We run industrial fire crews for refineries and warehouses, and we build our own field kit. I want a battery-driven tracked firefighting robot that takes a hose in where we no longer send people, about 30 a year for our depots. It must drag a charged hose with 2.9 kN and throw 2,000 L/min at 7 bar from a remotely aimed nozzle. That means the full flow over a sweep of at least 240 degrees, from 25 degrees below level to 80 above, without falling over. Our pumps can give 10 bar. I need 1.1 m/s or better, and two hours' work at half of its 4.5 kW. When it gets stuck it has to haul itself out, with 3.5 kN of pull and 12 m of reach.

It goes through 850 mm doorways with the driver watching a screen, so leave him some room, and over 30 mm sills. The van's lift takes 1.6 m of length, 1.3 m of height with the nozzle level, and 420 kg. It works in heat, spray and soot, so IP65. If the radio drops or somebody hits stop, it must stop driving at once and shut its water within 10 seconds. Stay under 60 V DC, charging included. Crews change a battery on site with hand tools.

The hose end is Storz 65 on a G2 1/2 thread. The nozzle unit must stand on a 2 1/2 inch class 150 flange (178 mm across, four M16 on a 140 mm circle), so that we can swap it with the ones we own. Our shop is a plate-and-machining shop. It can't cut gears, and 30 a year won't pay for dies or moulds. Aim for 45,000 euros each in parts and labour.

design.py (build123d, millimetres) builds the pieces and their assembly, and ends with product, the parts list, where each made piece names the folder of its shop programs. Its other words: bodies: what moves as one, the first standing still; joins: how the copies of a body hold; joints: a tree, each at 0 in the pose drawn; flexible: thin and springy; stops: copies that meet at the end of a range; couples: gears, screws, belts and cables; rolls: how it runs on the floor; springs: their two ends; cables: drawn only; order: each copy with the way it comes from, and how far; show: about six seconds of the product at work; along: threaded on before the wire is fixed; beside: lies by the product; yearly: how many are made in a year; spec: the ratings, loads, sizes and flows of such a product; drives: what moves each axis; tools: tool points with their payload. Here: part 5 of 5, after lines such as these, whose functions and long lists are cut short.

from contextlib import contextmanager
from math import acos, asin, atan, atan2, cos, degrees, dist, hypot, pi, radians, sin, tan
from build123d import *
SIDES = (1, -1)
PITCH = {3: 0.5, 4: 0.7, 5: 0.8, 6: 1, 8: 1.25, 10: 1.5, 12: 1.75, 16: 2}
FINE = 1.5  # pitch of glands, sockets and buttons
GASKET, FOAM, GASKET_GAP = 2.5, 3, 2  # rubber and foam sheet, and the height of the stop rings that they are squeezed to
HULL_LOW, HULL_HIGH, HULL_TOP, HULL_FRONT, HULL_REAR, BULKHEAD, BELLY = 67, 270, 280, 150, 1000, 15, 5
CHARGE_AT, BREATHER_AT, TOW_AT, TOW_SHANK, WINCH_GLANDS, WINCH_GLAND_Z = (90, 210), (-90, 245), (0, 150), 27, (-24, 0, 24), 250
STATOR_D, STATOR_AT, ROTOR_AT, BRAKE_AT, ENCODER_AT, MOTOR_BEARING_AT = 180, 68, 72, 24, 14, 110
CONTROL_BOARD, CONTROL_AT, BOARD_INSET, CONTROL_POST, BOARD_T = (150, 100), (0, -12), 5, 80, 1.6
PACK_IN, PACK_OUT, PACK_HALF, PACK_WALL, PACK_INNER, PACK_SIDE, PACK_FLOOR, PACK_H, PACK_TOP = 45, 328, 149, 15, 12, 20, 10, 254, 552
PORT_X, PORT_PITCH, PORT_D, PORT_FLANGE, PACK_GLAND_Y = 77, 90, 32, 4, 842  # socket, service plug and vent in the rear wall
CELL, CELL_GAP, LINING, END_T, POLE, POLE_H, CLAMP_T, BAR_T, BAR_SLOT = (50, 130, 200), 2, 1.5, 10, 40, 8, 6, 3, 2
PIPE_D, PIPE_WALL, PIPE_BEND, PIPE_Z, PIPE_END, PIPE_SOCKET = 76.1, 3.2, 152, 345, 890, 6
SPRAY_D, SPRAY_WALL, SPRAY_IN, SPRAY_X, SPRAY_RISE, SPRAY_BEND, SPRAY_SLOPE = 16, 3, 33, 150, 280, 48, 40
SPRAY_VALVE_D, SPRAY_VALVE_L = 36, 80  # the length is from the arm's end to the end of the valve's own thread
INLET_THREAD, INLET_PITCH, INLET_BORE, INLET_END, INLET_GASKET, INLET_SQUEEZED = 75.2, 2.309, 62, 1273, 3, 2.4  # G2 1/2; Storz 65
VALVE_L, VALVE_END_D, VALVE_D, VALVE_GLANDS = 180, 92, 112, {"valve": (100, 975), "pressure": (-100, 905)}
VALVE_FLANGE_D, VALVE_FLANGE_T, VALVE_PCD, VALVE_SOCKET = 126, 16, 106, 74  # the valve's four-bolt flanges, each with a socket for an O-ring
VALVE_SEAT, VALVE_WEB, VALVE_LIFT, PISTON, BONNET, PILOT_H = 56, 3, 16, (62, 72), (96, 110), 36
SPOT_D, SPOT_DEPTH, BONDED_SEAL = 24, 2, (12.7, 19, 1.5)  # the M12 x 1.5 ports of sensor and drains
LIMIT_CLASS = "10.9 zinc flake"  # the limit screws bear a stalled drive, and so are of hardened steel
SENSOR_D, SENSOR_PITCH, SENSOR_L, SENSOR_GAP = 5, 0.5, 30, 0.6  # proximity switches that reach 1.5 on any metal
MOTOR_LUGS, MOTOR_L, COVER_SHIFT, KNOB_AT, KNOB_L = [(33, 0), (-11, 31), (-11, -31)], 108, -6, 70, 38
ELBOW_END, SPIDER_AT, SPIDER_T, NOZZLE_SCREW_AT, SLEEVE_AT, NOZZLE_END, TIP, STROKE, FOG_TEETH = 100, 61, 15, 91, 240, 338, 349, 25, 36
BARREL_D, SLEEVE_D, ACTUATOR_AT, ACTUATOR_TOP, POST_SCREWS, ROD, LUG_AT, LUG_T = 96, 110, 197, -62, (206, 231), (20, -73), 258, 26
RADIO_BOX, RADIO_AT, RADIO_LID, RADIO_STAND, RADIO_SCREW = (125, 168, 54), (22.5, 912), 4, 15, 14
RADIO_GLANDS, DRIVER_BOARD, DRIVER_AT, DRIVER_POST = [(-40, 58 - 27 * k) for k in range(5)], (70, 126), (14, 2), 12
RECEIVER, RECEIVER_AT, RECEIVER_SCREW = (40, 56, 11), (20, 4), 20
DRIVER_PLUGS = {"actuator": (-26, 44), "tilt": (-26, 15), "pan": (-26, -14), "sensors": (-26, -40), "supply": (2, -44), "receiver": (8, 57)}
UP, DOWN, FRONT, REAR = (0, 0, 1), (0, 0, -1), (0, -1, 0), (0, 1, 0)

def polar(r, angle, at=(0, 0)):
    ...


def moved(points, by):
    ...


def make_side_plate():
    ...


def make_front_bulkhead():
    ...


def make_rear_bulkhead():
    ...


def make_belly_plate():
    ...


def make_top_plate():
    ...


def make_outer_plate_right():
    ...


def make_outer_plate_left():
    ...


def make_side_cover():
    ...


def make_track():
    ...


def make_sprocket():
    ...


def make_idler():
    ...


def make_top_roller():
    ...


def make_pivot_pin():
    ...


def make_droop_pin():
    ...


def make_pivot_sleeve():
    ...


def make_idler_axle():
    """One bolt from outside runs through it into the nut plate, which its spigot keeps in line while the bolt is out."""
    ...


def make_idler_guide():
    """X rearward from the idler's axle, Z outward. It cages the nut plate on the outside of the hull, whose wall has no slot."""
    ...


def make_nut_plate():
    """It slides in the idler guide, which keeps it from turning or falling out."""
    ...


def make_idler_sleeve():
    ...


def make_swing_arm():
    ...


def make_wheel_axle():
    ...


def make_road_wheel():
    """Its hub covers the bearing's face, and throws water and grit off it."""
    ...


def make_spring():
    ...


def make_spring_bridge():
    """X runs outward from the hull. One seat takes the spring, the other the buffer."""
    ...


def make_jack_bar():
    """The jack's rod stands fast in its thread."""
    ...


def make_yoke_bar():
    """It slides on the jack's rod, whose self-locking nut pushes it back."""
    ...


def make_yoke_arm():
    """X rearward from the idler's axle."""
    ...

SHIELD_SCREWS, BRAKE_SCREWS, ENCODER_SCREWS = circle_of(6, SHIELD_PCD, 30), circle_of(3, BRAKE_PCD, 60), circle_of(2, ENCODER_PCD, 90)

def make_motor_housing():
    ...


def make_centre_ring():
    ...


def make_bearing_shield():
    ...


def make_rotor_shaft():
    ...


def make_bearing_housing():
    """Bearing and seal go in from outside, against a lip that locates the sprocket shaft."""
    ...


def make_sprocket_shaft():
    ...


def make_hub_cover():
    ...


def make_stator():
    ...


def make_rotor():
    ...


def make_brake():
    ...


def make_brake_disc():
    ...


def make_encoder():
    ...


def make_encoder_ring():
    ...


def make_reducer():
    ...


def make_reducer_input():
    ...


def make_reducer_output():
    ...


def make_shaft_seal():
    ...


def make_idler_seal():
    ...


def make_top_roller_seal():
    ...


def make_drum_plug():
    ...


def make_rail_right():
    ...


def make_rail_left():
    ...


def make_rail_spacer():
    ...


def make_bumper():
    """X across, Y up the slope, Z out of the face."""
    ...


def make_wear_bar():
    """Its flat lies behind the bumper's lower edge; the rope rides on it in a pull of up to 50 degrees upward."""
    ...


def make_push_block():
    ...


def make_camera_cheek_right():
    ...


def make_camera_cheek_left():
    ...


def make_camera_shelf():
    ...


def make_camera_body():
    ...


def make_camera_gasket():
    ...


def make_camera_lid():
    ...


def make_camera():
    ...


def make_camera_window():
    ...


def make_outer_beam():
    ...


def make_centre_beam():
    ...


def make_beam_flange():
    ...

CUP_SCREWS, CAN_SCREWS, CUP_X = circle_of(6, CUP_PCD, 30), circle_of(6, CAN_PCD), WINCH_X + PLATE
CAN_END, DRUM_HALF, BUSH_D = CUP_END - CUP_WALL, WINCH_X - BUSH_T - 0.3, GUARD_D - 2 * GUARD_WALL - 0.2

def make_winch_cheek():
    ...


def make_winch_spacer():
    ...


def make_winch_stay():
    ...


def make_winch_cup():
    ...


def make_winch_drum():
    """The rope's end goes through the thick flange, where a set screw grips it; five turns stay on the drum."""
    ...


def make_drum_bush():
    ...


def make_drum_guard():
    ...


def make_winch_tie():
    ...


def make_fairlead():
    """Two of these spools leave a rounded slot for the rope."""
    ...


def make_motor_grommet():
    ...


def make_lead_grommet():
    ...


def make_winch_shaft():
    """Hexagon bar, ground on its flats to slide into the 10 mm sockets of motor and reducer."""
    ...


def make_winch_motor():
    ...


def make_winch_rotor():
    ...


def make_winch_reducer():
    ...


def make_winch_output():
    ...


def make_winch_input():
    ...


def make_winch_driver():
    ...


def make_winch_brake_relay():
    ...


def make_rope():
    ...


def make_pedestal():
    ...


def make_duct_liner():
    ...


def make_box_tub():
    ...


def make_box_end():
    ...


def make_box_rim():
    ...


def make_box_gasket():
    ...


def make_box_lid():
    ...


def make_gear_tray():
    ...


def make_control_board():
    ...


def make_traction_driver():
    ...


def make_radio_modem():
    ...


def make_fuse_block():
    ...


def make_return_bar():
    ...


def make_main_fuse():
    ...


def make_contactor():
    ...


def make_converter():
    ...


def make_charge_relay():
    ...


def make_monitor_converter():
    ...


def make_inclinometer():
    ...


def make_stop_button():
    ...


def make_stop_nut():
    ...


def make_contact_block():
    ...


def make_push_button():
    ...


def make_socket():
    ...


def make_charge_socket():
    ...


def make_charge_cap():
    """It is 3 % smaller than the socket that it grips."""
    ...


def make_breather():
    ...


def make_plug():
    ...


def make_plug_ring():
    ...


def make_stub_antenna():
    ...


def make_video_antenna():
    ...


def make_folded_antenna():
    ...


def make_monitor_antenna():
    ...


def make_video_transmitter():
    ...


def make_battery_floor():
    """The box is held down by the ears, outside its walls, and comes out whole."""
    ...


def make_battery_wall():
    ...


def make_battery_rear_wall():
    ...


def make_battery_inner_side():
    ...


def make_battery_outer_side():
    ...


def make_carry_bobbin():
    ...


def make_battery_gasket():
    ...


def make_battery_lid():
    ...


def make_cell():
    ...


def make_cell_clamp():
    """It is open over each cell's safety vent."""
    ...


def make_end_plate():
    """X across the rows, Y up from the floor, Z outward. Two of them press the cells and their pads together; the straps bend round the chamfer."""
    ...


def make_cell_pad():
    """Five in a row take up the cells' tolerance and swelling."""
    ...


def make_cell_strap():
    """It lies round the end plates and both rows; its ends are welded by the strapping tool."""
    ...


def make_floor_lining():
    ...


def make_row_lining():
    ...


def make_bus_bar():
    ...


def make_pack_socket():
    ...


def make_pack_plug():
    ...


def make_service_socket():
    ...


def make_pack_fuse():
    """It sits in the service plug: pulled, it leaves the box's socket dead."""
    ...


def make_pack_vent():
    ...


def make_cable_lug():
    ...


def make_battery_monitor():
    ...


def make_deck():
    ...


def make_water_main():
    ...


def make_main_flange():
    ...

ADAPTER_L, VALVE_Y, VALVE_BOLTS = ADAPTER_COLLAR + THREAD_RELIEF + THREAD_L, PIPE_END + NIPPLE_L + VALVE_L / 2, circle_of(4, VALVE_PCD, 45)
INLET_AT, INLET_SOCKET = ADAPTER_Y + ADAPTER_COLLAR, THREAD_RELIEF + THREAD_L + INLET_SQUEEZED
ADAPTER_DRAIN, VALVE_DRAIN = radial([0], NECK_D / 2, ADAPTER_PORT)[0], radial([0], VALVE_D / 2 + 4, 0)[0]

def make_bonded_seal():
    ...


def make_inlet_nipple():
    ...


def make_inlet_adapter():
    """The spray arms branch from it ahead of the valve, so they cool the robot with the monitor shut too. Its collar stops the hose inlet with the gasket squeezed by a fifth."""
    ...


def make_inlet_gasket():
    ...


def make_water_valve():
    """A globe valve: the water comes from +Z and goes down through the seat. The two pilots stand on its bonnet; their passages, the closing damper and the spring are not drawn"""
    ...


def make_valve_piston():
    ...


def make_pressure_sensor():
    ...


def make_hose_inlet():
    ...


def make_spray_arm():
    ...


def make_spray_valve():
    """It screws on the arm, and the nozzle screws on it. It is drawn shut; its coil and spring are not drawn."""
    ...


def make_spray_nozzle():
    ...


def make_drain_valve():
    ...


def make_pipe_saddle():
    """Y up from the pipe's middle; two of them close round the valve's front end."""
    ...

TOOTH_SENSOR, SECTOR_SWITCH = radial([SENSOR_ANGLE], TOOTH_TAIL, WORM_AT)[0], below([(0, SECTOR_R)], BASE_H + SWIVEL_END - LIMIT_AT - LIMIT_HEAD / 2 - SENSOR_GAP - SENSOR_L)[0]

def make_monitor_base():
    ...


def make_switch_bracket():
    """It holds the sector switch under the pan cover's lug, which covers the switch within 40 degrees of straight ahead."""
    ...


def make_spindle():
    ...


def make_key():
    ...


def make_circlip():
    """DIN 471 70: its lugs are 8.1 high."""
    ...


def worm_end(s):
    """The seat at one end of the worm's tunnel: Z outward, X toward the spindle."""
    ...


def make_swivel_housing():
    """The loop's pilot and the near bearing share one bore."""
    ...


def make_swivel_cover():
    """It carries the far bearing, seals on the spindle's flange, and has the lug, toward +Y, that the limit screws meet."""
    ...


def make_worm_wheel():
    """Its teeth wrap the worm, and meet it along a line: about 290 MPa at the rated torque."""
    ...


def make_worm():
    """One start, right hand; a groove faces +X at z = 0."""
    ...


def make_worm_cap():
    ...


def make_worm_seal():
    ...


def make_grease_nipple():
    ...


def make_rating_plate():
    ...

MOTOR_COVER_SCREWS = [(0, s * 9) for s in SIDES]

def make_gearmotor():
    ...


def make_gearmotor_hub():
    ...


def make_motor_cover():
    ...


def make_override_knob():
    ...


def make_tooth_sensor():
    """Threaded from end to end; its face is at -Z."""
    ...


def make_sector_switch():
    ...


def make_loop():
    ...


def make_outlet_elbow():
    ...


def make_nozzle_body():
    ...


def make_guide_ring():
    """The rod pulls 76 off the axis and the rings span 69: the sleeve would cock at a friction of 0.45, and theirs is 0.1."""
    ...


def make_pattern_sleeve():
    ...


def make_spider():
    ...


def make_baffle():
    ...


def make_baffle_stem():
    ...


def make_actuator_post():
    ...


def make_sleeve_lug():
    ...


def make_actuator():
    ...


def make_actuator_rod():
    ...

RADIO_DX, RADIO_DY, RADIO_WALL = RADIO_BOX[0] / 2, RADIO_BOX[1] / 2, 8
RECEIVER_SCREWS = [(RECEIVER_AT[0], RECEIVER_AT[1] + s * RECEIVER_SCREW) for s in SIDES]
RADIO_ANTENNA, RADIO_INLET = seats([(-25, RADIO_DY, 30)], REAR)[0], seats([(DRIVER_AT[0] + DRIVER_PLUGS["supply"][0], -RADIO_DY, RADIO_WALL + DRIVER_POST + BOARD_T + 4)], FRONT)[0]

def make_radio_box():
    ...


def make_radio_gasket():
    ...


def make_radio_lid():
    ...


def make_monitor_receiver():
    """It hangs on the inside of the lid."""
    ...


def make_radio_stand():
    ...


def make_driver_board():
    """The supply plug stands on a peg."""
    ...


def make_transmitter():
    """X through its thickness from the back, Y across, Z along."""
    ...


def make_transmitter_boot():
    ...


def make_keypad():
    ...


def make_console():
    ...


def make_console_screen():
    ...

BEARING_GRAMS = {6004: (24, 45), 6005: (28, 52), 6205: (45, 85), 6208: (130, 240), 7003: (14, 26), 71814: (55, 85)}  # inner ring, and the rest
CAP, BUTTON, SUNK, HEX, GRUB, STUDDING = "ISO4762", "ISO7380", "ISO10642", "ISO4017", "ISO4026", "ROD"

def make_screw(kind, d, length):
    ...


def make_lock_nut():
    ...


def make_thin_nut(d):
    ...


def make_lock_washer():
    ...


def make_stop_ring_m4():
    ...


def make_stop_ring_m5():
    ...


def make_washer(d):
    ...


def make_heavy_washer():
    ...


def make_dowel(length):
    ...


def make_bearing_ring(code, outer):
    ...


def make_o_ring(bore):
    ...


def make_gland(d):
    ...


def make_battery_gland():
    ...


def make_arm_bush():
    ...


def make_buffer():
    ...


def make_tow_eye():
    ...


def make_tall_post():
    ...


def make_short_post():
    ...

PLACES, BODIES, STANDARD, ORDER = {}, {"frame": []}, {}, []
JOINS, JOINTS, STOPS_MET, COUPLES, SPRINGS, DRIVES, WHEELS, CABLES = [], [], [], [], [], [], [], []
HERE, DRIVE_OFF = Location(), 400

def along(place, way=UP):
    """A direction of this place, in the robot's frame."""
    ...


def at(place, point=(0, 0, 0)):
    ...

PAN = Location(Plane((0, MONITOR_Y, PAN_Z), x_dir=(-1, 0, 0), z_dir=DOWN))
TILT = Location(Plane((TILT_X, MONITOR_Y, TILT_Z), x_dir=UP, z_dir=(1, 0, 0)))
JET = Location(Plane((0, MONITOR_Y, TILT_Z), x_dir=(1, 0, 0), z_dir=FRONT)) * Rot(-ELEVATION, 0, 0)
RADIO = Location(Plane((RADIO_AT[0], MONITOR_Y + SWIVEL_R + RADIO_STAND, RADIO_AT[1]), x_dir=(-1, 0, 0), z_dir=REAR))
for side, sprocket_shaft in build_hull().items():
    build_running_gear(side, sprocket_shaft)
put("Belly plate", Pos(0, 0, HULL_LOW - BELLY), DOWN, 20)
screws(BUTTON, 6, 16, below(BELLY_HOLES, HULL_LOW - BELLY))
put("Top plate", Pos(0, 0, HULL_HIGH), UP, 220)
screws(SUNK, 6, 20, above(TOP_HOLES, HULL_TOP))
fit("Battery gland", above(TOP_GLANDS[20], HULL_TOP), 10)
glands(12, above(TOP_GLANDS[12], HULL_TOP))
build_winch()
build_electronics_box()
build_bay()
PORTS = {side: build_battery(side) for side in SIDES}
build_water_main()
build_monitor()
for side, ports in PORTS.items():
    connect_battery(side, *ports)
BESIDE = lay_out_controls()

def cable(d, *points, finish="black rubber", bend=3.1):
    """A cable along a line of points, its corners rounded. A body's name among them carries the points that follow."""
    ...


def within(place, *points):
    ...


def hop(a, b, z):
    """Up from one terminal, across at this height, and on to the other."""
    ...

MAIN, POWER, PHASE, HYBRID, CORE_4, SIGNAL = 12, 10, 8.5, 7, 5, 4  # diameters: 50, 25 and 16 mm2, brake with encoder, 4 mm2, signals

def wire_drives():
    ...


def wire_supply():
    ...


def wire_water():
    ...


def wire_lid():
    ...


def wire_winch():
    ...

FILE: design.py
def wire_monitor():
    level, receiver = RADIO_WALL + DRIVER_POST + BOARD_T, (RECEIVER_AT[1] + RECEIVER[1] / 2, RADIO_BOX[2] + GASKET_GAP - RECEIVER[2] / 2)

    def plug(name, shift=0):
        return *moved([DRIVER_PLUGS[name]], (DRIVER_AT[0], DRIVER_AT[1] + shift))[0], level

    def from_box(name, k, shift=0):
        return "pan", *within(RADIO, *hop(plug(name, shift), (*RADIO_GLANDS[k], -42), 42))

    def motor(place, end, angle):
        return within(place * worm_end(end), *[(*polar(r, angle), 10) for r in (56, 23)])

    def sensor(place):
        return within(place * TOOTH_SENSOR, (0, 0, 33), (0, 0, 0))

    cable(SIGNAL, *from_box("actuator", 0), (104, 696, 960), (112, 690, 935), "tilt", *within(JET, (104, -104, 96), (84, -82, 150), (84, -82, ACTUATOR_AT)))
    cable(CORE_4, *from_box("tilt", 1), (20, 700, 950), *motor(TILT, -1, 270))
    cable(CORE_4, *from_box("pan", 2), (62, 598, 890), *motor(PAN, 1, 270))
    cable(SIGNAL, *from_box("sensors", 3, 3), (58, 640, 900), (10, 600, 905), *sensor(TILT))
    cable(SIGNAL, *from_box("sensors", 4, -3), (120, 697, 862), (132, 738, 831), *sensor(PAN))
    x, y, z = at(RADIO_ANTENNA, (0, 0, -10))
    cable(3, "pan", *within(RADIO, (x, y, z), (x, y - 12, z), (RECEIVER_AT[0] - 12, y - 12, receiver[1]), (RECEIVER_AT[0] - 12, *receiver)))
    x, y, z = plug("receiver")
    cable(SIGNAL, "pan", *within(RADIO, (x, y, z), (x, y, receiver[1]), (x, *receiver)))


for wire in (wire_drives, wire_supply, wire_water, wire_lid, wire_winch, wire_monitor):
    wire()


def placed(name, piece):
    return [place * piece for place in PLACES[name]]


if __name__ == "__main__":
    assembly = Compound(children=[
        *placed("Motor housing", make_motor_housing()),  # Motor housing
        *placed("Stator", make_stator()),  # Stator
        *placed("Rotor shaft", make_rotor_shaft()),  # Rotor shaft
        *placed("Rotor", make_rotor()),  # Rotor
        *placed("Bearing shield", make_bearing_shield()),  # Bearing shield
        *placed("Brake", make_brake()),  # Brake
        *placed("Brake disc", make_brake_disc()),  # Brake disc
        *placed("Encoder", make_encoder()),  # Encoder
        *placed("Encoder ring", make_encoder_ring()),  # Encoder ring
        *placed("Drum plug", make_drum_plug()),  # Drum plug
        *placed("Reducer", make_reducer()),  # Reducer
        *placed("Reducer input", make_reducer_input()),  # Reducer input
        *placed("Reducer output", make_reducer_output()),  # Reducer output
        *placed("Side plate", make_side_plate()),  # Side plate
        *placed("Bearing housing", make_bearing_housing()),  # Bearing housing
        *placed("Shaft seal", make_shaft_seal()),  # Shaft seal
        *placed("Centre ring", make_centre_ring()),  # Centre ring
        *placed("Front bulkhead", make_front_bulkhead()),  # Front bulkhead
        *placed("Rear bulkhead", make_rear_bulkhead()),  # Rear bulkhead
        *placed("Charge socket", make_charge_socket()),  # Charge socket
        *placed("Charge cap", make_charge_cap()),  # Charge cap
        *placed("Breather", make_breather()),  # Breather
        *placed("Tow eye", make_tow_eye()),  # Tow eye
        *placed("Sprocket shaft", make_sprocket_shaft()),  # Sprocket shaft
        *placed("Sprocket", make_sprocket()),  # Sprocket
        *placed("Pivot pin", make_pivot_pin()),  # Pivot pin
        *placed("Heavy washer", make_heavy_washer()),  # Heavy washer
        *placed("Swing arm", make_swing_arm()),  # Swing arm

        *placed("Arm bush", make_arm_bush()),  # Arm bush
        *placed("Wheel axle", make_wheel_axle()),  # Wheel axle
        *placed("Road wheel", make_road_wheel()),  # Road wheel
        *placed("Lock washer", make_lock_washer()),  # Lock washer
        *placed("Pivot sleeve", make_pivot_sleeve()),  # Pivot sleeve
        *placed("Spring", make_spring()),  # Spring
        *placed("Spring bridge", make_spring_bridge()),  # Spring bridge
        *placed("Buffer", make_buffer()),  # Buffer
        *placed("Top roller", make_top_roller()),  # Top roller
        *placed("Top roller seal", make_top_roller_seal()),  # Top roller seal
        *placed("Idler guide", make_idler_guide()),  # Idler guide
        *placed("Idler axle", make_idler_axle()),  # Idler axle
        *placed("Idler", make_idler()),  # Idler
        *placed("Idler seal", make_idler_seal()),  # Idler seal
        *placed("Yoke bar", make_yoke_bar()),  # Yoke bar
        *placed("Yoke arm", make_yoke_arm()),  # Yoke arm
        *placed("Jack bar", make_jack_bar()),  # Jack bar
        *placed("Idler sleeve", make_idler_sleeve()),  # Idler sleeve
        *placed("Droop pin", make_droop_pin()),  # Droop pin
        *placed("Track", make_track()),  # Track
        *placed("Outer plate right", make_outer_plate_right()),  # Outer plate right
        *placed("Nut plate", make_nut_plate()),  # Nut plate
        *placed("Hub cover", make_hub_cover()),  # Hub cover
        *placed("Side cover", make_side_cover()),  # Side cover
        *placed("Outer plate left", make_outer_plate_left()),  # Outer plate left
        *placed("Belly plate", make_belly_plate()),  # Belly plate
        *placed("Top plate", make_top_plate()),  # Top plate
        *placed("Battery gland", make_battery_gland()),  # Battery gland
        *placed("Winch cheek", make_winch_cheek()),  # Winch cheek
        *placed("Drum bush", make_drum_bush()),  # Drum bush
        *placed("Winch tie", make_winch_tie()),  # Winch tie
        *placed("Lead grommet", make_lead_grommet()),  # Lead grommet
        *placed("Winch drum", make_winch_drum()),  # Winch drum
        *placed("Rope", make_rope()),  # Rope
        *placed("Drum guard", make_drum_guard()),  # Drum guard
        *placed("Fairlead", make_fairlead()),  # Fairlead
        *placed("Centre beam", make_centre_beam()),  # Centre beam
        *placed("Winch cup", make_winch_cup()),  # Winch cup
        *placed("Winch reducer", make_winch_reducer()),  # Winch reducer
        *placed("Winch output", make_winch_output()),  # Winch output
        *placed("Winch input", make_winch_input()),  # Winch input
        *placed("Winch shaft", make_winch_shaft()),  # Winch shaft
        *placed("Motor grommet", make_motor_grommet()),  # Motor grommet
        *placed("Winch motor", make_winch_motor()),  # Winch motor
        *placed("Winch rotor", make_winch_rotor()),  # Winch rotor
        *placed("Winch brake relay", make_winch_brake_relay()),  # Winch brake relay
        *placed("Winch driver", make_winch_driver()),  # Winch driver
        *placed("Winch spacer", make_winch_spacer()),  # Winch spacer
        *placed("Winch stay", make_winch_stay()),  # Winch stay
        *placed("Outer beam", make_outer_beam()),  # Outer beam
        *placed("Beam flange", make_beam_flange()),  # Beam flange
        *placed("Pedestal", make_pedestal()),  # Pedestal
        *placed("Box tub", make_box_tub()),  # Box tub
        *placed("Box end", make_box_end()),  # Box end
        *placed("Box rim", make_box_rim()),  # Box rim
        *placed("Gear tray", make_gear_tray()),  # Gear tray
        *placed("Duct liner", make_duct_liner()),  # Duct liner
        *placed("Traction driver", make_traction_driver()),  # Traction driver
        *placed("Radio modem", make_radio_modem()),  # Radio modem
        *placed("Fuse block", make_fuse_block()),  # Fuse block
        *placed("Return bar", make_return_bar()),  # Return bar
        *placed("Main fuse", make_main_fuse()),  # Main fuse
        *placed("Contactor", make_contactor()),  # Contactor
        *placed("Converter", make_converter()),  # Converter
        *placed("Charge relay", make_charge_relay()),  # Charge relay
        *placed("Monitor converter", make_monitor_converter()),  # Monitor converter
        *placed("Inclinometer", make_inclinometer()),  # Inclinometer
        *placed("Tall post", make_tall_post()),  # Tall post
        *placed("Control board", make_control_board()),  # Control board
        *placed("Box gasket", make_box_gasket()),  # Box gasket
        *placed("Stop ring M5", make_stop_ring_m5()),  # Stop ring M5
        *placed("Box lid", make_box_lid()),  # Box lid
        *placed("Stop button", make_stop_button()),  # Stop button
        *placed("Stop nut", make_stop_nut()),  # Stop nut
        *placed("Contact block", make_contact_block()),  # Contact block
        *placed("Push button", make_push_button()),  # Push button
        *placed("Stub antenna", make_stub_antenna()),  # Stub antenna
        *placed("Socket", make_socket()),  # Socket
        *placed("Plug", make_plug()),  # Plug
        *placed("Plug ring", make_plug_ring()),  # Plug ring
        *placed("Rail right", make_rail_right()),  # Rail right
        *placed("Rail spacer", make_rail_spacer()),  # Rail spacer
        *placed("Rail left", make_rail_left()),  # Rail left
        *placed("Bumper", make_bumper()),  # Bumper
        *placed("Push block", make_push_block()),  # Push block
        *placed("Camera cheek right", make_camera_cheek_right()),  # Camera cheek right
        *placed("Camera cheek left", make_camera_cheek_left()),  # Camera cheek left
        *placed("Wear bar", make_wear_bar()),  # Wear bar
        *placed("Camera shelf", make_camera_shelf()),  # Camera shelf
        *placed("Camera body", make_camera_body()),  # Camera body
        *placed("Video transmitter", make_video_transmitter()),  # Video transmitter
        *placed("Camera", make_camera()),  # Camera
        *placed("Camera window", make_camera_window()),  # Camera window
        *placed("Camera gasket", make_camera_gasket()),  # Camera gasket
        *placed("Stop ring M4", make_stop_ring_m4()),  # Stop ring M4
        *placed("Camera lid", make_camera_lid()),  # Camera lid
        *placed("Video antenna", make_video_antenna()),  # Video antenna
        *placed("Folded antenna", make_folded_antenna()),  # Folded antenna
        *placed("Battery inner side", make_battery_inner_side()),  # Battery inner side
        *placed("Battery monitor", make_battery_monitor()),  # Battery monitor
        *placed("Battery rear wall", make_battery_rear_wall()),  # Battery rear wall
        *placed("Row lining", make_row_lining()),  # Row lining
        *placed("Battery wall", make_battery_wall()),  # Battery wall
        *placed("Battery floor", make_battery_floor()),  # Battery floor
        *placed("Floor lining", make_floor_lining()),  # Floor lining
        *placed("Battery outer side", make_battery_outer_side()),  # Battery outer side
        *placed("Carry bobbin", make_carry_bobbin()),  # Carry bobbin
        *placed("Service socket", make_service_socket()),  # Service socket
        *placed("Pack socket", make_pack_socket()),  # Pack socket
        *placed("Pack vent", make_pack_vent()),  # Pack vent
        *placed("End plate", make_end_plate()),  # End plate
        *placed("Cell", make_cell()),  # Cell
        *placed("Cell pad", make_cell_pad()),  # Cell pad
        *placed("Cell strap", make_cell_strap()),  # Cell strap
        *placed("Cell clamp", make_cell_clamp()),  # Cell clamp
        *placed("Bus bar", make_bus_bar()),  # Bus bar
        *placed("Cable lug", make_cable_lug()),  # Cable lug
        *placed("Battery gasket", make_battery_gasket()),  # Battery gasket
        *placed("Battery lid", make_battery_lid()),  # Battery lid
        *placed("Pipe saddle", make_pipe_saddle()),  # Pipe saddle
        *placed("Water main", make_water_main()),  # Water main
        *placed("Main flange", make_main_flange()),  # Main flange
        *placed("Inlet nipple", make_inlet_nipple()),  # Inlet nipple
        *placed("Spray arm", make_spray_arm()),  # Spray arm
        *placed("Water valve", make_water_valve()),  # Water valve
        *placed("Valve piston", make_valve_piston()),  # Valve piston
        *placed("Inlet adapter", make_inlet_adapter()),  # Inlet adapter
        *placed("Inlet gasket", make_inlet_gasket()),  # Inlet gasket
        *placed("Bonded seal", make_bonded_seal()),  # Bonded seal
        *placed("Hose inlet", make_hose_inlet()),  # Hose inlet
        *placed("Spray valve", make_spray_valve()),  # Spray valve
        *placed("Spray nozzle", make_spray_nozzle()),  # Spray nozzle
        *placed("Pressure sensor", make_pressure_sensor()),  # Pressure sensor
        *placed("Drain valve", make_drain_valve()),  # Drain valve
        *placed("Deck", make_deck()),  # Deck
        *placed("Monitor base", make_monitor_base()),  # Monitor base
        *placed("Switch bracket", make_switch_bracket()),  # Switch bracket
        *placed("Sector switch", make_sector_switch()),  # Sector switch
        *placed("Spindle", make_spindle()),  # Spindle
        *placed("Key", make_key()),  # Key
        *placed("Swivel cover", make_swivel_cover()),  # Swivel cover
        *placed("Worm wheel", make_worm_wheel()),  # Worm wheel
        *placed("Swivel housing", make_swivel_housing()),  # Swivel housing
        *placed("Circlip", make_circlip()),  # Circlip
        *placed("Worm", make_worm()),  # Worm
        *placed("Gearmotor", make_gearmotor()),  # Gearmotor
        *placed("Gearmotor hub", make_gearmotor_hub()),  # Gearmotor hub
        *placed("Worm cap", make_worm_cap()),  # Worm cap
        *placed("Worm seal", make_worm_seal()),  # Worm seal
        *placed("Motor cover", make_motor_cover()),  # Motor cover
        *placed("Override knob", make_override_knob()),  # Override knob
        *placed("Tooth sensor", make_tooth_sensor()),  # Tooth sensor
        *placed("Grease nipple", make_grease_nipple()),  # Grease nipple
        *placed("Rating plate", make_rating_plate()),  # Rating plate
        *placed("Loop", make_loop()),  # Loop
        *placed("Outlet elbow", make_outlet_elbow()),  # Outlet elbow
        *placed("Nozzle body", make_nozzle_body()),  # Nozzle body
        *placed("Guide ring", make_guide_ring()),  # Guide ring
        *placed("Spider", make_spider()),  # Spider
        *placed("Baffle stem", make_baffle_stem()),  # Baffle stem
        *placed("Baffle", make_baffle()),  # Baffle
        *placed("Pattern sleeve", make_pattern_sleeve()),  # Pattern sleeve
        *placed("Sleeve lug", make_sleeve_lug()),  # Sleeve lug
        *placed("Actuator post", make_actuator_post()),  # Actuator post
        *placed("Actuator", make_actuator()),  # Actuator
        *placed("Actuator rod", make_actuator_rod()),  # Actuator rod
        *placed("Radio stand", make_radio_stand()),  # Radio stand
        *placed("Radio box", make_radio_box()),  # Radio box
        *placed("Monitor antenna", make_monitor_antenna()),  # Monitor antenna
        *placed("Short post", make_short_post()),  # Short post
        *placed("Driver board", make_driver_board()),  # Driver board
        *placed("Radio gasket", make_radio_gasket()),  # Radio gasket
        *placed("Radio lid", make_radio_lid()),  # Radio lid
        *placed("Monitor receiver", make_monitor_receiver()),  # Monitor receiver
        *placed("Pack plug", make_pack_plug()),  # Pack plug
        *placed("Pack fuse", make_pack_fuse()),  # Pack fuse
        *placed("Transmitter", make_transmitter()),  # Transmitter
        *placed("Transmitter boot", make_transmitter_boot()),  # Transmitter boot
        *placed("Keypad", make_keypad()),  # Keypad
        *placed("Console", make_console()),  # Console
        *placed("Console screen", make_console_screen()),  # Console screen
        *placed("Bearing 6004 inner", make_bearing_ring(6004, False)),  # Bearing 6004 inner
        *placed("Bearing 6004 outer", make_bearing_ring(6004, True)),  # Bearing 6004 outer
        *placed("Bearing 6005 inner", make_bearing_ring(6005, False)),  # Bearing 6005 inner
        *placed("Bearing 6005 outer", make_bearing_ring(6005, True)),  # Bearing 6005 outer
        *placed("Bearing 6205 inner", make_bearing_ring(6205, False)),  # Bearing 6205 inner
        *placed("Bearing 6205 outer", make_bearing_ring(6205, True)),  # Bearing 6205 outer
        *placed("Bearing 6208 inner", make_bearing_ring(6208, False)),  # Bearing 6208 inner
        *placed("Bearing 6208 outer", make_bearing_ring(6208, True)),  # Bearing 6208 outer
        *placed("Bearing 7003 inner", make_bearing_ring(7003, False)),  # Bearing 7003 inner
        *placed("Bearing 7003 outer", make_bearing_ring(7003, True)),  # Bearing 7003 outer
        *placed("Bearing 71814 inner", make_bearing_ring(71814, False)),  # Bearing 71814 inner
        *placed("Bearing 71814 outer", make_bearing_ring(71814, True)),  # Bearing 71814 outer
        *placed("Button screw M3x10", make_screw(BUTTON, 3, 10)),  # Button screw M3x10
        *placed("Button screw M4x10", make_screw(BUTTON, 4, 10)),  # Button screw M4x10
        *placed("Button screw M4x12", make_screw(BUTTON, 4, 12)),  # Button screw M4x12
        *placed("Button screw M4x20", make_screw(BUTTON, 4, 20)),  # Button screw M4x20
        *placed("Button screw M4x25", make_screw(BUTTON, 4, 25)),  # Button screw M4x25
        *placed("Button screw M5x12", make_screw(BUTTON, 5, 12)),  # Button screw M5x12
        *placed("Button screw M5x16", make_screw(BUTTON, 5, 16)),  # Button screw M5x16
        *placed("Button screw M5x20", make_screw(BUTTON, 5, 20)),  # Button screw M5x20
        *placed("Button screw M5x25", make_screw(BUTTON, 5, 25)),  # Button screw M5x25
        *placed("Button screw M6x16", make_screw(BUTTON, 6, 16)),  # Button screw M6x16
        *placed("Cap screw M10x20", make_screw(CAP, 10, 20)),  # Cap screw M10x20
        *placed("Cap screw M10x25", make_screw(CAP, 10, 25)),  # Cap screw M10x25
        *placed("Cap screw M10x30", make_screw(CAP, 10, 30)),  # Cap screw M10x30
        *placed("Cap screw M12x30", make_screw(CAP, 12, 30)),  # Cap screw M12x30
        *placed("Cap screw M3x16", make_screw(CAP, 3, 16)),  # Cap screw M3x16
        *placed("Cap screw M3x6", make_screw(CAP, 3, 6)),  # Cap screw M3x6
        *placed("Cap screw M3x8", make_screw(CAP, 3, 8)),  # Cap screw M3x8
        *placed("Cap screw M4x10", make_screw(CAP, 4, 10)),  # Cap screw M4x10
        *placed("Cap screw M4x16", make_screw(CAP, 4, 16)),  # Cap screw M4x16
        *placed("Cap screw M5x12", make_screw(CAP, 5, 12)),  # Cap screw M5x12
        *placed("Cap screw M5x14", make_screw(CAP, 5, 14)),  # Cap screw M5x14
        *placed("Cap screw M5x16", make_screw(CAP, 5, 16)),  # Cap screw M5x16
        *placed("Cap screw M5x20", make_screw(CAP, 5, 20)),  # Cap screw M5x20
        *placed("Cap screw M5x25", make_screw(CAP, 5, 25)),  # Cap screw M5x25
        *placed("Cap screw M5x30", make_screw(CAP, 5, 30)),  # Cap screw M5x30
        *placed("Cap screw M5x40", make_screw(CAP, 5, 40)),  # Cap screw M5x40
        *placed("Cap screw M6x12", make_screw(CAP, 6, 12)),  # Cap screw M6x12
        *placed("Cap screw M6x20", make_screw(CAP, 6, 20)),  # Cap screw M6x20
        *placed("Cap screw M6x25", make_screw(CAP, 6, 25)),  # Cap screw M6x25
        *placed("Cap screw M6x30", make_screw(CAP, 6, 30)),  # Cap screw M6x30
        *placed("Cap screw M6x35", make_screw(CAP, 6, 35)),  # Cap screw M6x35
        *placed("Cap screw M6x70", make_screw(CAP, 6, 70)),  # Cap screw M6x70
        *placed("Cap screw M6x8", make_screw(CAP, 6, 8)),  # Cap screw M6x8
        *placed("Cap screw M8x140", make_screw(CAP, 8, 140)),  # Cap screw M8x140
        *placed("Cap screw M8x20", make_screw(CAP, 8, 20)),  # Cap screw M8x20
        *placed("Cap screw M8x25", make_screw(CAP, 8, 25)),  # Cap screw M8x25
        *placed("Cap screw M8x30", make_screw(CAP, 8, 30)),  # Cap screw M8x30
        *placed("Cap screw M8x40", make_screw(CAP, 8, 40)),  # Cap screw M8x40
        *placed("Cap screw M8x45", make_screw(CAP, 8, 45)),  # Cap screw M8x45
        *placed("Cap screw M8x70", make_screw(CAP, 8, 70)),  # Cap screw M8x70
        *placed("Cap screw M8x80", make_screw(CAP, 8, 80)),  # Cap screw M8x80
        *placed("Cap screw M8x90", make_screw(CAP, 8, 90)),  # Cap screw M8x90
        *placed("Countersunk screw M10x30", make_screw(SUNK, 10, 30)),  # Countersunk screw M10x30
        *placed("Countersunk screw M4x16", make_screw(SUNK, 4, 16)),  # Countersunk screw M4x16
        *placed("Countersunk screw M5x20", make_screw(SUNK, 5, 20)),  # Countersunk screw M5x20
        *placed("Countersunk screw M6x16", make_screw(SUNK, 6, 16)),  # Countersunk screw M6x16
        *placed("Countersunk screw M6x20", make_screw(SUNK, 6, 20)),  # Countersunk screw M6x20
        *placed("Countersunk screw M6x25", make_screw(SUNK, 6, 25)),  # Countersunk screw M6x25
        *placed("Countersunk screw M6x30", make_screw(SUNK, 6, 30)),  # Countersunk screw M6x30
        *placed("Countersunk screw M8x25", make_screw(SUNK, 8, 25)),  # Countersunk screw M8x25
        *placed("Countersunk screw M8x35", make_screw(SUNK, 8, 35)),  # Countersunk screw M8x35
        *placed("Dowel 6x18", make_dowel(18)),  # Dowel 6x18
        *placed("Dowel 6x24", make_dowel(24)),  # Dowel 6x24
        *placed("Gland M12", make_gland(12)),  # Gland M12
        *placed("Gland M16", make_gland(16)),  # Gland M16
        *placed("Hexagon bolt M12x180", make_screw(HEX, 12, 180)),  # Hexagon bolt M12x180
        *placed("Hexagon bolt M16x55", make_screw(HEX, 16, 55)),  # Hexagon bolt M16x55
        *placed("Lock nut M12", make_lock_nut()),  # Lock nut M12
        *placed("O ring 201", make_o_ring(201)),  # O ring 201
        *placed("O ring 61", make_o_ring(61)),  # O ring 61
        *placed("O ring 65", make_o_ring(65)),  # O ring 65
        *placed("O ring 69", make_o_ring(69)),  # O ring 69
        *placed("O ring 79", make_o_ring(79)),  # O ring 79
        *placed("O ring 99", make_o_ring(99)),  # O ring 99
        *placed("Set screw M5x8", make_screw(GRUB, 5, 8)),  # Set screw M5x8
        *placed("Set screw M8x12", make_screw(GRUB, 8, 12)),  # Set screw M8x12
        *placed("Set screw M8x16", make_screw(GRUB, 8, 16)),  # Set screw M8x16
        *placed("Thin nut M16", make_thin_nut(16)),  # Thin nut M16
        *placed("Thin nut M5", make_thin_nut(5)),  # Thin nut M5
        *placed("Threaded rod M12x100", make_screw(STUDDING, 12, 100)),  # Threaded rod M12x100
        *placed("Washer M12", make_washer(12)),  # Washer M12
        *placed("Washer M8", make_washer(8)),  # Washer M8
    ])

RED, BLACK, GREY, STEEL = "#9e1628 anodised aluminium", "#17181b anodised aluminium", "#9a9da1 anodised aluminium", "stainless steel"
ALU, SHEET, STAINLESS, SHAFT = "aluminium 6061-T6", "aluminium 5052-H32", "stainless steel 304", "alloy steel 42CrMo4"


def made(material, finish, *names):
    return {name: {"folder": name.lower().replace(" ", "_"), "material": material, "finish": finish} for name in names}


def bought(what, *parts):
    """Each part: name, finish, material, grams, and its threads if it has any."""
    return {name: {"bought": what, "finish": finish, "material": material, "grams": grams, **({"threads": threads[0]} if threads else {})} for name, finish, material, grams, *threads in parts}


def tapped(d, points, z, depth, pitch=None):
    return [{"male": False, "d": d, "pitch": pitch or PITCH[d], "from": [x, y, z], "to": [x, y, z - depth]} for x, y in points]


def stud(d, length, pitch=FINE):
    return [{"male": True, "d": d, "pitch": pitch, "from": [0, 0, 0], "to": [0, 0, -length]}]


CAN_THREADS = tapped(6, CAN_SCREWS, CAN_END, 12)
VALVE_THREADS = [thread for s in SIDES for thread in tapped(8, VALVE_BOLTS, s * VALVE_L / 2, s * VALVE_FLANGE_T)]
VALVE_THREADS.append({"male": False, "d": 12, "pitch": FINE, "from": at(VALVE_DRAIN, (0, 0, -SPOT_DEPTH)), "to": at(VALVE_DRAIN, (0, 0, -11))})


def standard_piece(bought, make, *sizes):
    if make is make_bearing_ring:
        return {"bought": bought, "material": "bearing steel 100Cr6", "finish": "steel", "grams": BEARING_GRAMS[sizes[0]][sizes[1]]}
    if bought.endswith(LIMIT_CLASS):
        return {"bought": bought, "material": "steel", "finish": "zinc steel"}
    return {"bought": bought, **({"material": STAINLESS, "finish": STEEL} if bought.startswith("ISO") else {})}


product = {
    "name": "Tracked firefighting robot",
    "yearly": 30,
    "pieces": {
        **made(ALU, RED, "Side plate", "Front bulkhead", "Rear bulkhead", "Belly plate", "Top plate", "Outer plate right", "Outer plate left", "Swing arm", "Spring bridge", "Idler guide", "Jack bar", "Yoke bar", "Yoke arm", "Rail right", "Rail left", "Bumper", "Push block",
               "Camera cheek right", "Camera cheek left", "Camera shelf", "Winch cheek", "Winch spacer", "Winch stay", "Winch cup", "Battery floor", "Battery wall", "Battery rear wall", "Battery inner side", "Battery outer side", "Deck"),
        **made(ALU, BLACK, "Motor housing", "Centre ring", "Bearing shield", "Bearing housing", "Hub cover", "Idler", "Top roller", "Road wheel", "Rail spacer", "Camera body", "Camera lid", "Beam flange", "Winch drum", "Drum guard", "Winch tie", "Fairlead", "Wear bar",
               "Pedestal", "Box lid", "Gear tray", "Battery lid", "Pipe saddle", "Monitor base", "Switch bracket", "Spindle", "Motor cover", "Override knob", "Nozzle body", "Pattern sleeve", "Baffle", "Actuator post", "Sleeve lug", "Radio box", "Radio lid", "Radio stand"),
        **made(ALU, GREY, "Swivel housing", "Swivel cover", "Worm cap", "End plate"),
        **made("aluminium 6063-T6", BLACK, "Outer beam", "Centre beam"),
        **made(SHEET, BLACK, "Side cover", "Box tub", "Box end", "Box rim"),
        **made("aluminium A356", "#2a2b2e paint", "Loop", "Outlet elbow"),
        **made(STAINLESS, STEEL, "Pivot pin", "Pivot sleeve", "Droop pin", "Idler axle", "Idler sleeve", "Wheel axle", "Carry bobbin", "Water main", "Main flange", "Inlet nipple", "Inlet adapter", "Spray arm", "Spider", "Baffle stem", "Winch shaft"),
        **made(SHAFT, "blackened steel", "Rotor shaft"),
        **made(SHAFT, "nickel", "Sprocket shaft", "Worm"),
        **made("mild steel S235", "zinc steel", "Nut plate"),
        **made("wear steel 450 HB", "zinc steel", "Sprocket"),
        **made("spring steel", "#17181b paint", "Spring"),
        **made("phosphor bronze", "bronze", "Drum bush"),
        **made("copper", "copper", "Bus bar"),
        **made("phenolic laminate", "#6b4a2b plastic", "Cell clamp", "Floor lining", "Row lining"),
        **made("rubber EPDM", "black rubber", "Box gasket", "Battery gasket"),
        **made("foam", "black rubber", "Camera gasket", "Radio gasket", "Cell pad"),  # closed-cell EPDM
        **made("FR4", "green plastic", "Control board", "Driver board"),
        **{name: standard_piece(*how) for name, how in STANDARD.items()},
        **bought("rubber track 180 x 72 x 36 with steel links", ("Track", "#2b2b2c rubber", "rubber", 26000)),
        **bought("frameless brushless motor 48 V 2 kW, 8.5 N m at 2250 rpm", ("Stator", "copper", "steel", 3600), ("Rotor", "steel", "steel", 1600)),
        **bought("spring-applied brake 24 V 20 W, 16 N m, with latching hand release", ("Brake", BLACK, "steel", 1250, tapped(3, ENCODER_SCREWS, BRAKE_AT, -8)), ("Brake disc", "steel", "steel", 220)),
        **bought("magnetic shaft encoder 5 V, 4096 counts", ("Encoder", "black plastic", "PBT-GF30", 25), ("Encoder ring", "steel", "steel", 12)),
        **bought("planetary reducer 28:1, 600 N m", ("Reducer", BLACK, "steel", 5600), ("Reducer input", "steel", "steel", 150), ("Reducer output", "steel", "steel", 620)),
        **bought("double lip shaft seal 48 x 80 x 10", ("Shaft seal", "black rubber", "rubber NBR", 40)),
        **bought("double lip shaft seal 32 x 52 x 7", ("Idler seal", "black rubber", "rubber NBR", 12)),
        **bought("double lip shaft seal 26 x 42 x 7", ("Top roller seal", "black rubber", "rubber NBR", 8)),
        **bought("lip shaft seal 12 x 22 x 4", ("Worm seal", "black rubber", "rubber NBR", 2)),
        **bought("screw plug DIN 906 M12 x 1.5", ("Drum plug", "blackened steel", STAINLESS, 7, stud(12, 10))),
        **bought("breather with membrane M12 x 1.5, IP68", ("Breather", "black plastic", "PA6", 5, stud(12, 10))),
        **bought("cable gland M20 x 1.5 for 7 to 13 mm, IP68", ("Battery gland", "black plastic", "PA6", 12, stud(20, 8))),
        **bought("flanged sintered bronze bush 20 x 24 x 22", ("Arm bush", "bronze", "sintered bronze", 22)),
        **bought("polyurethane buffer 40 x 40, 90 Shore A, with M8 stud", ("Buffer", "black rubber", "rubber PU", 85, stud(8, 10, PITCH[8]))),
        **bought("eye bolt DIN 580 M16", ("Tow eye", "zinc steel", "steel", 280, stud(16, TOW_SHANK, PITCH[16]))),
        **bought("wedge-lock washer pair M8, 8.7 x 16.6 x 2.5", ("Lock washer", "zinc steel", "steel", 3)),
        **bought("heavy washer DIN 7349, 10.5 x 25 x 4", ("Heavy washer", STEEL, STAINLESS, 13)),
        **bought("spacer ring 4.3 x 6 x 2", ("Stop ring M4", STEEL, STAINLESS, 0.2)),
        **bought("spacer ring 5.3 x 7 x 2", ("Stop ring M5", STEEL, STAINLESS, 0.3)),
        **bought("push-in cable grommet for a 14 hole and a 9 mm cable", ("Motor grommet", "black rubber", "rubber EPDM", 1)),
        **bought("push-in cable grommet for a 14 hole and a 5 mm cable", ("Lead grommet", "black rubber", "rubber EPDM", 1.5)),
        **bought("self-adhesive rubber strip 2 x 46, cut to length", ("Duct liner", "black rubber", "rubber EPDM", 42)),
        **bought("brushless winch motor 48 V 300 W, 1 N m at 2900 rpm", ("Winch motor", BLACK, "steel", 950, CAN_THREADS), ("Winch rotor", "steel", "steel", 220)),
        **bought("planetary winch reducer 216:1 with 24 V load brake and 24 V free-spool clutch", ("Winch reducer", "steel", "steel", 1150, CAN_THREADS), ("Winch output", "steel", "steel", 130), ("Winch input", "steel", "steel", 80)),
        **bought("potted reversing motor driver 48 V 18 A, CAN", ("Winch driver", BLACK, "aluminium", 320, CAN_THREADS)),
        **bought("potted double relay 24 V 2 A, for brake and clutch", ("Winch brake relay", BLACK, "aluminium", 220, CAN_THREADS)),
        **bought("synthetic winch rope 6 mm, 15 m, with a spliced eye", ("Rope", "black plastic", "HDPE", 350)),
        **bought("brushless motor driver 48 V 120 A with precharge, CAN", ("Traction driver", "aluminium", "aluminium", 1100)),
        **bought("radio modem 24 V 3 W, with a safety relay contact that opens on the console's stop or 0.5 s without its link", ("Radio modem", "#2c5aa0 paint", "aluminium", 160)),
        **bought("return bus bar 300 A, two studs", ("Return bar", "black plastic", "PA6-GF30", 130)),
        **bought("fuse 80 V 250 A in a stud holder", ("Main fuse", "red plastic", "PA6-GF30", 120)),
        **bought("service plug with fuse 80 V 300 A, IP67", ("Pack fuse", "#e8731c plastic", "PA6-GF30", 190)),
        **bought("panel socket for the service plug, 80 V 300 A, M32 x 1.5, touch-proof", ("Service socket", "black plastic", "PA6-GF30", 110, stud(PORT_D, PACK_WALL))),
        **bought("battery panel socket, 2 poles 80 V 250 A and 8 signal contacts, M32 x 1.5, touch-proof", ("Pack socket", "black plastic", "PA6-GF30", 120, stud(PORT_D, PACK_WALL))),
        **bought("battery angle plug, 2 poles 80 V 250 A and 8 signal contacts, IP67", ("Pack plug", "#e8731c plastic", "PA6-GF30", 210)),
        **bought("battery vent with membrane and burst disc, opens at 0.1 bar, M32 x 1.5", ("Pack vent", "black plastic", "PA6-GF30", 22, stud(PORT_D, 10))),
        **bought("fuse block 80 V, four ways with returns, 10 A, 10 A, 20 A and 25 A", ("Fuse block", "black plastic", "PA6-GF30", 110)),
        **bought("sealed contactor 80 V 300 A, coil 24 V 4 W, with auxiliary contact", ("Contactor", "black plastic", "PA6-GF30", 380)),
        **bought("DC converter 48 V to 24 V 8 A, with enable input and low-voltage cut-off", ("Converter", "aluminium", "aluminium", 300)),
        **bought("DC converter 48 V to 24 V 15 A, current-limited", ("Monitor converter", "aluminium", "aluminium", 180)),
        **bought("sealed charge relay, 2 poles 80 V 30 A, coil 12 V 1 W", ("Charge relay", "black plastic", "PA6-GF30", 90)),
        **bought("two-axis inclinometer 24 V, CAN", ("Inclinometer", "black plastic", "PBT-GF30", 50)),
        **bought("keyed charging socket, 2 poles 60 V 30 A and 2 pilot contacts, M25 x 1.5, IP67", ("Charge socket", "chrome", "brass", 80, stud(25, BULKHEAD))),
        **bought("sealing cap for the charging socket, IP67", ("Charge cap", "black rubber", "rubber EPDM", 12)),
        **bought("emergency stop head, 22 mm, IP67", ("Stop button", "#d8202a plastic", "PA6", 40, stud(22, 14))),
        **bought("fixing nut M22 x 1.5", ("Stop nut", "black plastic", "PA6-GF30", 3, tapped(22, [(0, 0)], 5, 5, FINE))),
        **bought("contact block for a stop button, normally closed, 24 V 6 A", ("Contact block", "black plastic", "PA6", 25)),
        **bought("latching push button 60 V 2 A, 16 mm, IP67", ("Push button", STEEL, STAINLESS, 30, stud(16, 10, 1))),
        **bought("round panel socket M20, 24 V 20 A, IP67", ("Socket", "chrome", "brass", 45, stud(20, 14))),
        **bought("round push-pull cable plug, 24 V 20 A, IP67", ("Plug", "chrome", "brass", 70), ("Plug ring", "#c0202c plastic", "PA6", 3)),
        **bought("stub antenna 900 MHz, M12 foot", ("Stub antenna", "black plastic", "ABS", 22, stud(12, 10))),
        **bought("folding antenna 2.4 GHz, M12 foot", ("Video antenna", "black plastic", "ABS", 28, stud(12, 10))),
        **bought("folding antenna 1.4 GHz, M12 foot", ("Folded antenna", "black plastic", "ABS", 28, stud(12, 10))),
        **bought("whip antenna 900 MHz, M12 foot", ("Monitor antenna", "black plastic", "ABS", 24, stud(12, 10))),
        **bought("flange camera 24 V 3 W, 1080p, IP68", ("Camera", BLACK, "aluminium", 150), ("Camera window", "#3a4048 plastic", "glass", 2)),
        **bought("video transmitter 24 V 6 W", ("Video transmitter", "aluminium", "aluminium", 60)),
        **bought("lithium iron phosphate cell 3.2 V 100 Ah", ("Cell", "#2d6fc0 plastic", "aluminium", 2150, tapped(6, [(0, s * POLE) for s in SIDES], CELL[2] + POLE_H, 10))),
        **bought("battery management unit, 8 cells, protection and thermistors, charge-enable and discharge-enable contacts, galvanically isolated CAN", ("Battery monitor", "aluminium", "aluminium", 140)),
        "Cell strap": {"bought": "polyester strap 16 x 0.8, 5 kN, cut to length", "finish": "#2f7d4a plastic", "material": "PET", "grams": 17, "flexible": True},
        **bought("crimp lug 50 mm2, M6", ("Cable lug", "zinc steel", "copper", 26)),
        **bought("hexagon spacer M3 x 80, male and female", ("Tall post", "brass", "brass", 17, stud(3, 4, PITCH[3]) + tapped(3, [(0, 0)], CONTROL_POST, 7))),
        **bought("hexagon spacer M3 x 12, male and female", ("Short post", "brass", "brass", 3, stud(3, 4, PITCH[3]) + tapped(3, [(0, 0)], DRIVER_POST, 7))),
        **bought("Storz 65 swivel inlet with check valve, female BSP thread of 2 1/2 inch", ("Hose inlet", "aluminium", "aluminium", 1400, tapped(INLET_THREAD, [(0, 0)], 0, -INLET_SOCKET, INLET_PITCH))),
        **bought("flat gasket for G2 1/2, 62 x 75 x 3", ("Inlet gasket", "black rubber", "rubber EPDM", 5)),
        **bought("bonded seal M12, 12.7 x 19 x 1.5, with NBR lip", ("Bonded seal", STEEL, STAINLESS, 1.5)),
        **bought("self-acting pressure-reducing and shut-off valve DN65, 16 bar, shut by spring in two stages, the last 6 mm of lift damped to 5 s, with two solenoid pilots 24 V 4 W set to 4.5 and 7 bar, IP67", ("Water valve", "aluminium", "aluminium", 4600, VALVE_THREADS), ("Valve piston", STEEL, STAINLESS, 500)),
        **bought("pressure transmitter 0 to 16 bar, 24 V, M12 x 1.5", ("Pressure sensor", STEEL, STAINLESS, 60, stud(12, 10))),
        **bought("full cone spray nozzle M16 x 1.5, 10 L/min", ("Spray nozzle", "brass", "brass", 50, tapped(SPRAY_D, [(0, 0)], -12, -12, FINE))),
        **bought("in-line solenoid valve M16 x 1.5, 24 V 8 W, 10 L/min, 16 bar, shut by spring, IP67", ("Spray valve", STEEL, STAINLESS, 350, tapped(SPRAY_D, [(0, 0)], -12, -12, FINE) + [{"male": True, "d": SPRAY_D, "pitch": FINE, "from": [0, 0, SPRAY_VALVE_L], "to": [0, 0, SPRAY_VALVE_L - 12]}])),
        **bought("drain valve M12 x 1.5, 16 bar", ("Drain valve", "black plastic", "brass", 60, stud(12, 10))),
        **bought("DC motor 24 V 100 W with gearhead and multiturn absolute encoder, 5.5 N m at 152 rpm", ("Gearmotor", BLACK, "steel", 850, tapped(4, MOTOR_COVER_SCREWS, MOTOR_L, 10)), ("Gearmotor hub", "steel", "steel", 90)),
        **bought("inductive proximity switch M5 x 0.5, 24 V, factor 1, 1.5 mm on any metal", ("Tooth sensor", "chrome", "brass", 6, stud(SENSOR_D, SENSOR_L, SENSOR_PITCH))),
        **bought("inductive proximity switch M5 x 0.5, 24 V 200 mA, normally open, factor 1, 1.5 mm on any metal", ("Sector switch", "chrome", "brass", 6, stud(SENSOR_D, SENSOR_L, SENSOR_PITCH))),
        **bought("throated worm wheel, module 2.5, 38 teeth, right hand, bore 70 with keyway", ("Worm wheel", "bronze", "phosphor bronze", 630)),
        **bought("grease nipple DIN 71412 A M6 x 1", ("Grease nipple", STEEL, STAINLESS, 3, stud(6, 5.5, 1))),
        **bought("self-adhesive rating plate 64 x 52", ("Rating plate", "aluminium", "aluminium", 9)),
        "Guide ring": {"bought": "guide strip 9.7 x 1.5, bronze-filled PTFE, cut to length", "finish": "#6b5a48 plastic", "material": "PTFE", "grams": 11, "flexible": True},
        **bought("radio receiver 900 MHz, 24 V 1 W, CAN", ("Monitor receiver", "aluminium", "aluminium", 40, tapped(3, RECEIVER_SCREWS, 0, 8))),
        **bought("parallel key DIN 6885 A 8 x 7 x 20", ("Key", "steel", "steel C45", 8)),
        "Circlip": {"bought": "circlip DIN 471 70 x 2.5", "finish": "blackened steel", "material": "spring steel", "grams": 22, "flexible": True},
        **bought("linear actuator 24 V 15 W, 400 N, 25 mm, with end switches", ("Actuator", "#46484b paint", "aluminium", 780), ("Actuator rod", STEEL, STAINLESS, 45, tapped(6, [ROD], LUG_AT, 14))),
        **bought("hand transmitter for the monitor, with its own cells", ("Transmitter", "black plastic", "ABS", 420), ("Transmitter boot", "#e8df3a plastic", "TPE", 130), ("Keypad", "#e4e4e8 plastic", "PET", 12)),
        **bought("portable driving console, with its own battery", ("Console", "#1b1c22 plastic", "PP", 5200), ("Console screen", "#27406e plastic", "glass", 220)),
    },
    "bodies": BODIES,

    "joins": JOINS,
    "joints": JOINTS,
    "stops": STOPS_MET,
    "couples": COUPLES,
    "springs": SPRINGS,
    "drives": DRIVES,
    "rolls": {"along": list(FRONT), "wheels": WHEELS},
    "tools": [{"on": "Pattern sleeve-1", "at": at(JET, (0, 0, TIP)), "payload_kg": 1}],  # it lifts nothing: this is the water in the nozzle
    # Supply rails
    #   51.2 V, 100 A, 265 A peak: two boxes of eight cells in series, each by its Pack fuse (300 A) and Pack plug > Main fuse (250 A) > Contactor (300 A) > both Traction drivers (120 A peak); back by the Return bar.
    #   Fuse block: behind the Contactor, 20 A to the Winch driver (18 A) and 10 A to the Monitor converter; behind the Main fuse, 10 A to the Converter and 25 A from the Charge relay.
    #   Charging, 58.4 V, 20 A: Charge socket > Charge relay > Fuse block. The charger's 12 V pilot feeds the relay's coil through both Battery monitors' contacts (plugs "charge", "pack right", "pack left"),
    #     so the socket is dead without a charger, and a cell that is full, hot or cold ends the charge, with the robot on or off.
    #   24 V, 8 A: Converter, switched by the right Push button > Control board > 5 A fuse, both Stop buttons, the stop relay and the watchdog relay, all in series > ARMED (3.5 A).
    #     Radio modem, camera, Pressure sensor, Inclinometer, Water valve, both Spray valves and the stop relay's loop each have a self-resetting fuse of their own, so a burnt lead takes nothing else with it.
    #   24 V, 15 A: Monitor converter > the lid's right socket > Driver board (13 A peak). Each bridge has its own fuse, shunt and amplifier, and is limited to 6.2 A; a jammed monitor leaves the robot's 24 V up.
    #   5 V, 0.5 A: a regulator on each board and in each driver, for logic and encoders.
    # Loads and inputs
    #   Stator: its Traction driver, one core to a gland.   Brake, Encoder: one cable to that driver, whose plug "drive right" or "drive left" brings CAN and the Control board's brake output.
    #   Winch motor: Winch driver, with CAN and ARMED from plug "winch".   Winch reducer's brake and clutch: Winch brake relay, linked to that driver through the tie.
    #   Gearmotors with their encoders, Actuator, Tooth sensors: the Driver board's three bridges and inputs, each by its own gland.   Monitor receiver: plug "receiver".
    #   Water valve's two pilots and both Spray valves: plug "valve", fed from ARMED; the Sector switch is wired into the 7 bar pilot's feed, on the valve.   Pressure sensor: plug "pressure".   Inclinometer: plug "slope".   Driver board's CAN: plug "monitor".
    #   Stop buttons, plug "stops": either one drops ARMED, and with it the Contactor, all drives, the three brakes, the Water valve and the Spray valves.
    #   Stop relay: its coil is fed through the Radio modem's safety contact and both Battery monitors' discharge contacts, so the console's stop, a lost link or a cell out of its limits drops ARMED without the controller.
    #   Watchdog relay: it drops 0.1 s after the controller's last pulse. The controller reads each relay's output and the Contactor's auxiliary contact, and won't arm if one has stuck.
    #   Left Push button, plug "button": lifts the brakes for towing while ARMED is up; otherwise each is lifted by a key through its upper Drum plug.
    #   Battery monitors: each is fed by its own cells. Its CAN port with that port's ground, and its contacts, are isolated from them, since the right box's minus lies 25.6 V above the Return bar.
    #   Radio modem: plug "radio"; after 0.1 s without its link the Control board brakes both tracks.   Camera, Video transmitter: plug "camera", by the lid's left socket.
    # Silicone-insulated copper: 50 mm2 from the cells, 25 mm2 to each Traction driver, 16 mm2 a phase, 4 mm2 for winch and charge, 2.5 mm2 to the Winch motor, 1.5 mm2 behind the 10 A fuses and to the monitor.
    "cables": CABLES,
    "order": ORDER,
    "beside": BESIDE,
    "show": [
        {"move": {"roll": DRIVE_OFF, "console": DRIVE_OFF}, "seconds": 1.5},
        {"move": {"transmitter": 300}, "seconds": 0.5},
        {"move": {"tilt": 45, "pan": -40, "valve": VALVE_LIFT}, "seconds": 1.1},
        {"move": {"pattern": STROKE, "pan": 100}, "seconds": 1.5},
        {"move": {"pan": 0, "pattern": 0, "valve": 0}, "seconds": 0.9},
        {"move": {"tilt": 0, "winch": 120}, "seconds": 0.7},
        {"move": {"transmitter": 0}, "seconds": 0.5},
    ],
    "spec": {
        "size": [None, None, 1144],
        "grams": 330000,
        "volts": 51.2, "watts": 4500, "ip": 65, "run_hours": 2,  # 5.1 kWh lasts so long at half power
        "flows": [{"of": "water", "bar": 10, "in": [0, INLET_END - 20, PIPE_Z], "out": at(JET, (0, 36, NOZZLE_END + 5)), "open": {"valve": VALVE_LIFT}, "shut": {"valve": 0}, "bore": 4}],
        "mates": [["Inlet adapter-1", "G2 1/2"], ["Monitor base-1", "PCD 140"]],
        "loads": [{"in": "Water main-1", "bar": 10}, {"on": "Nozzle body-1", "newtons": 1250, "way": along(JET, DOWN)}, {"on": "Tow eye-1", "newtons": 2900, "way": list(REAR)}],
    },
}
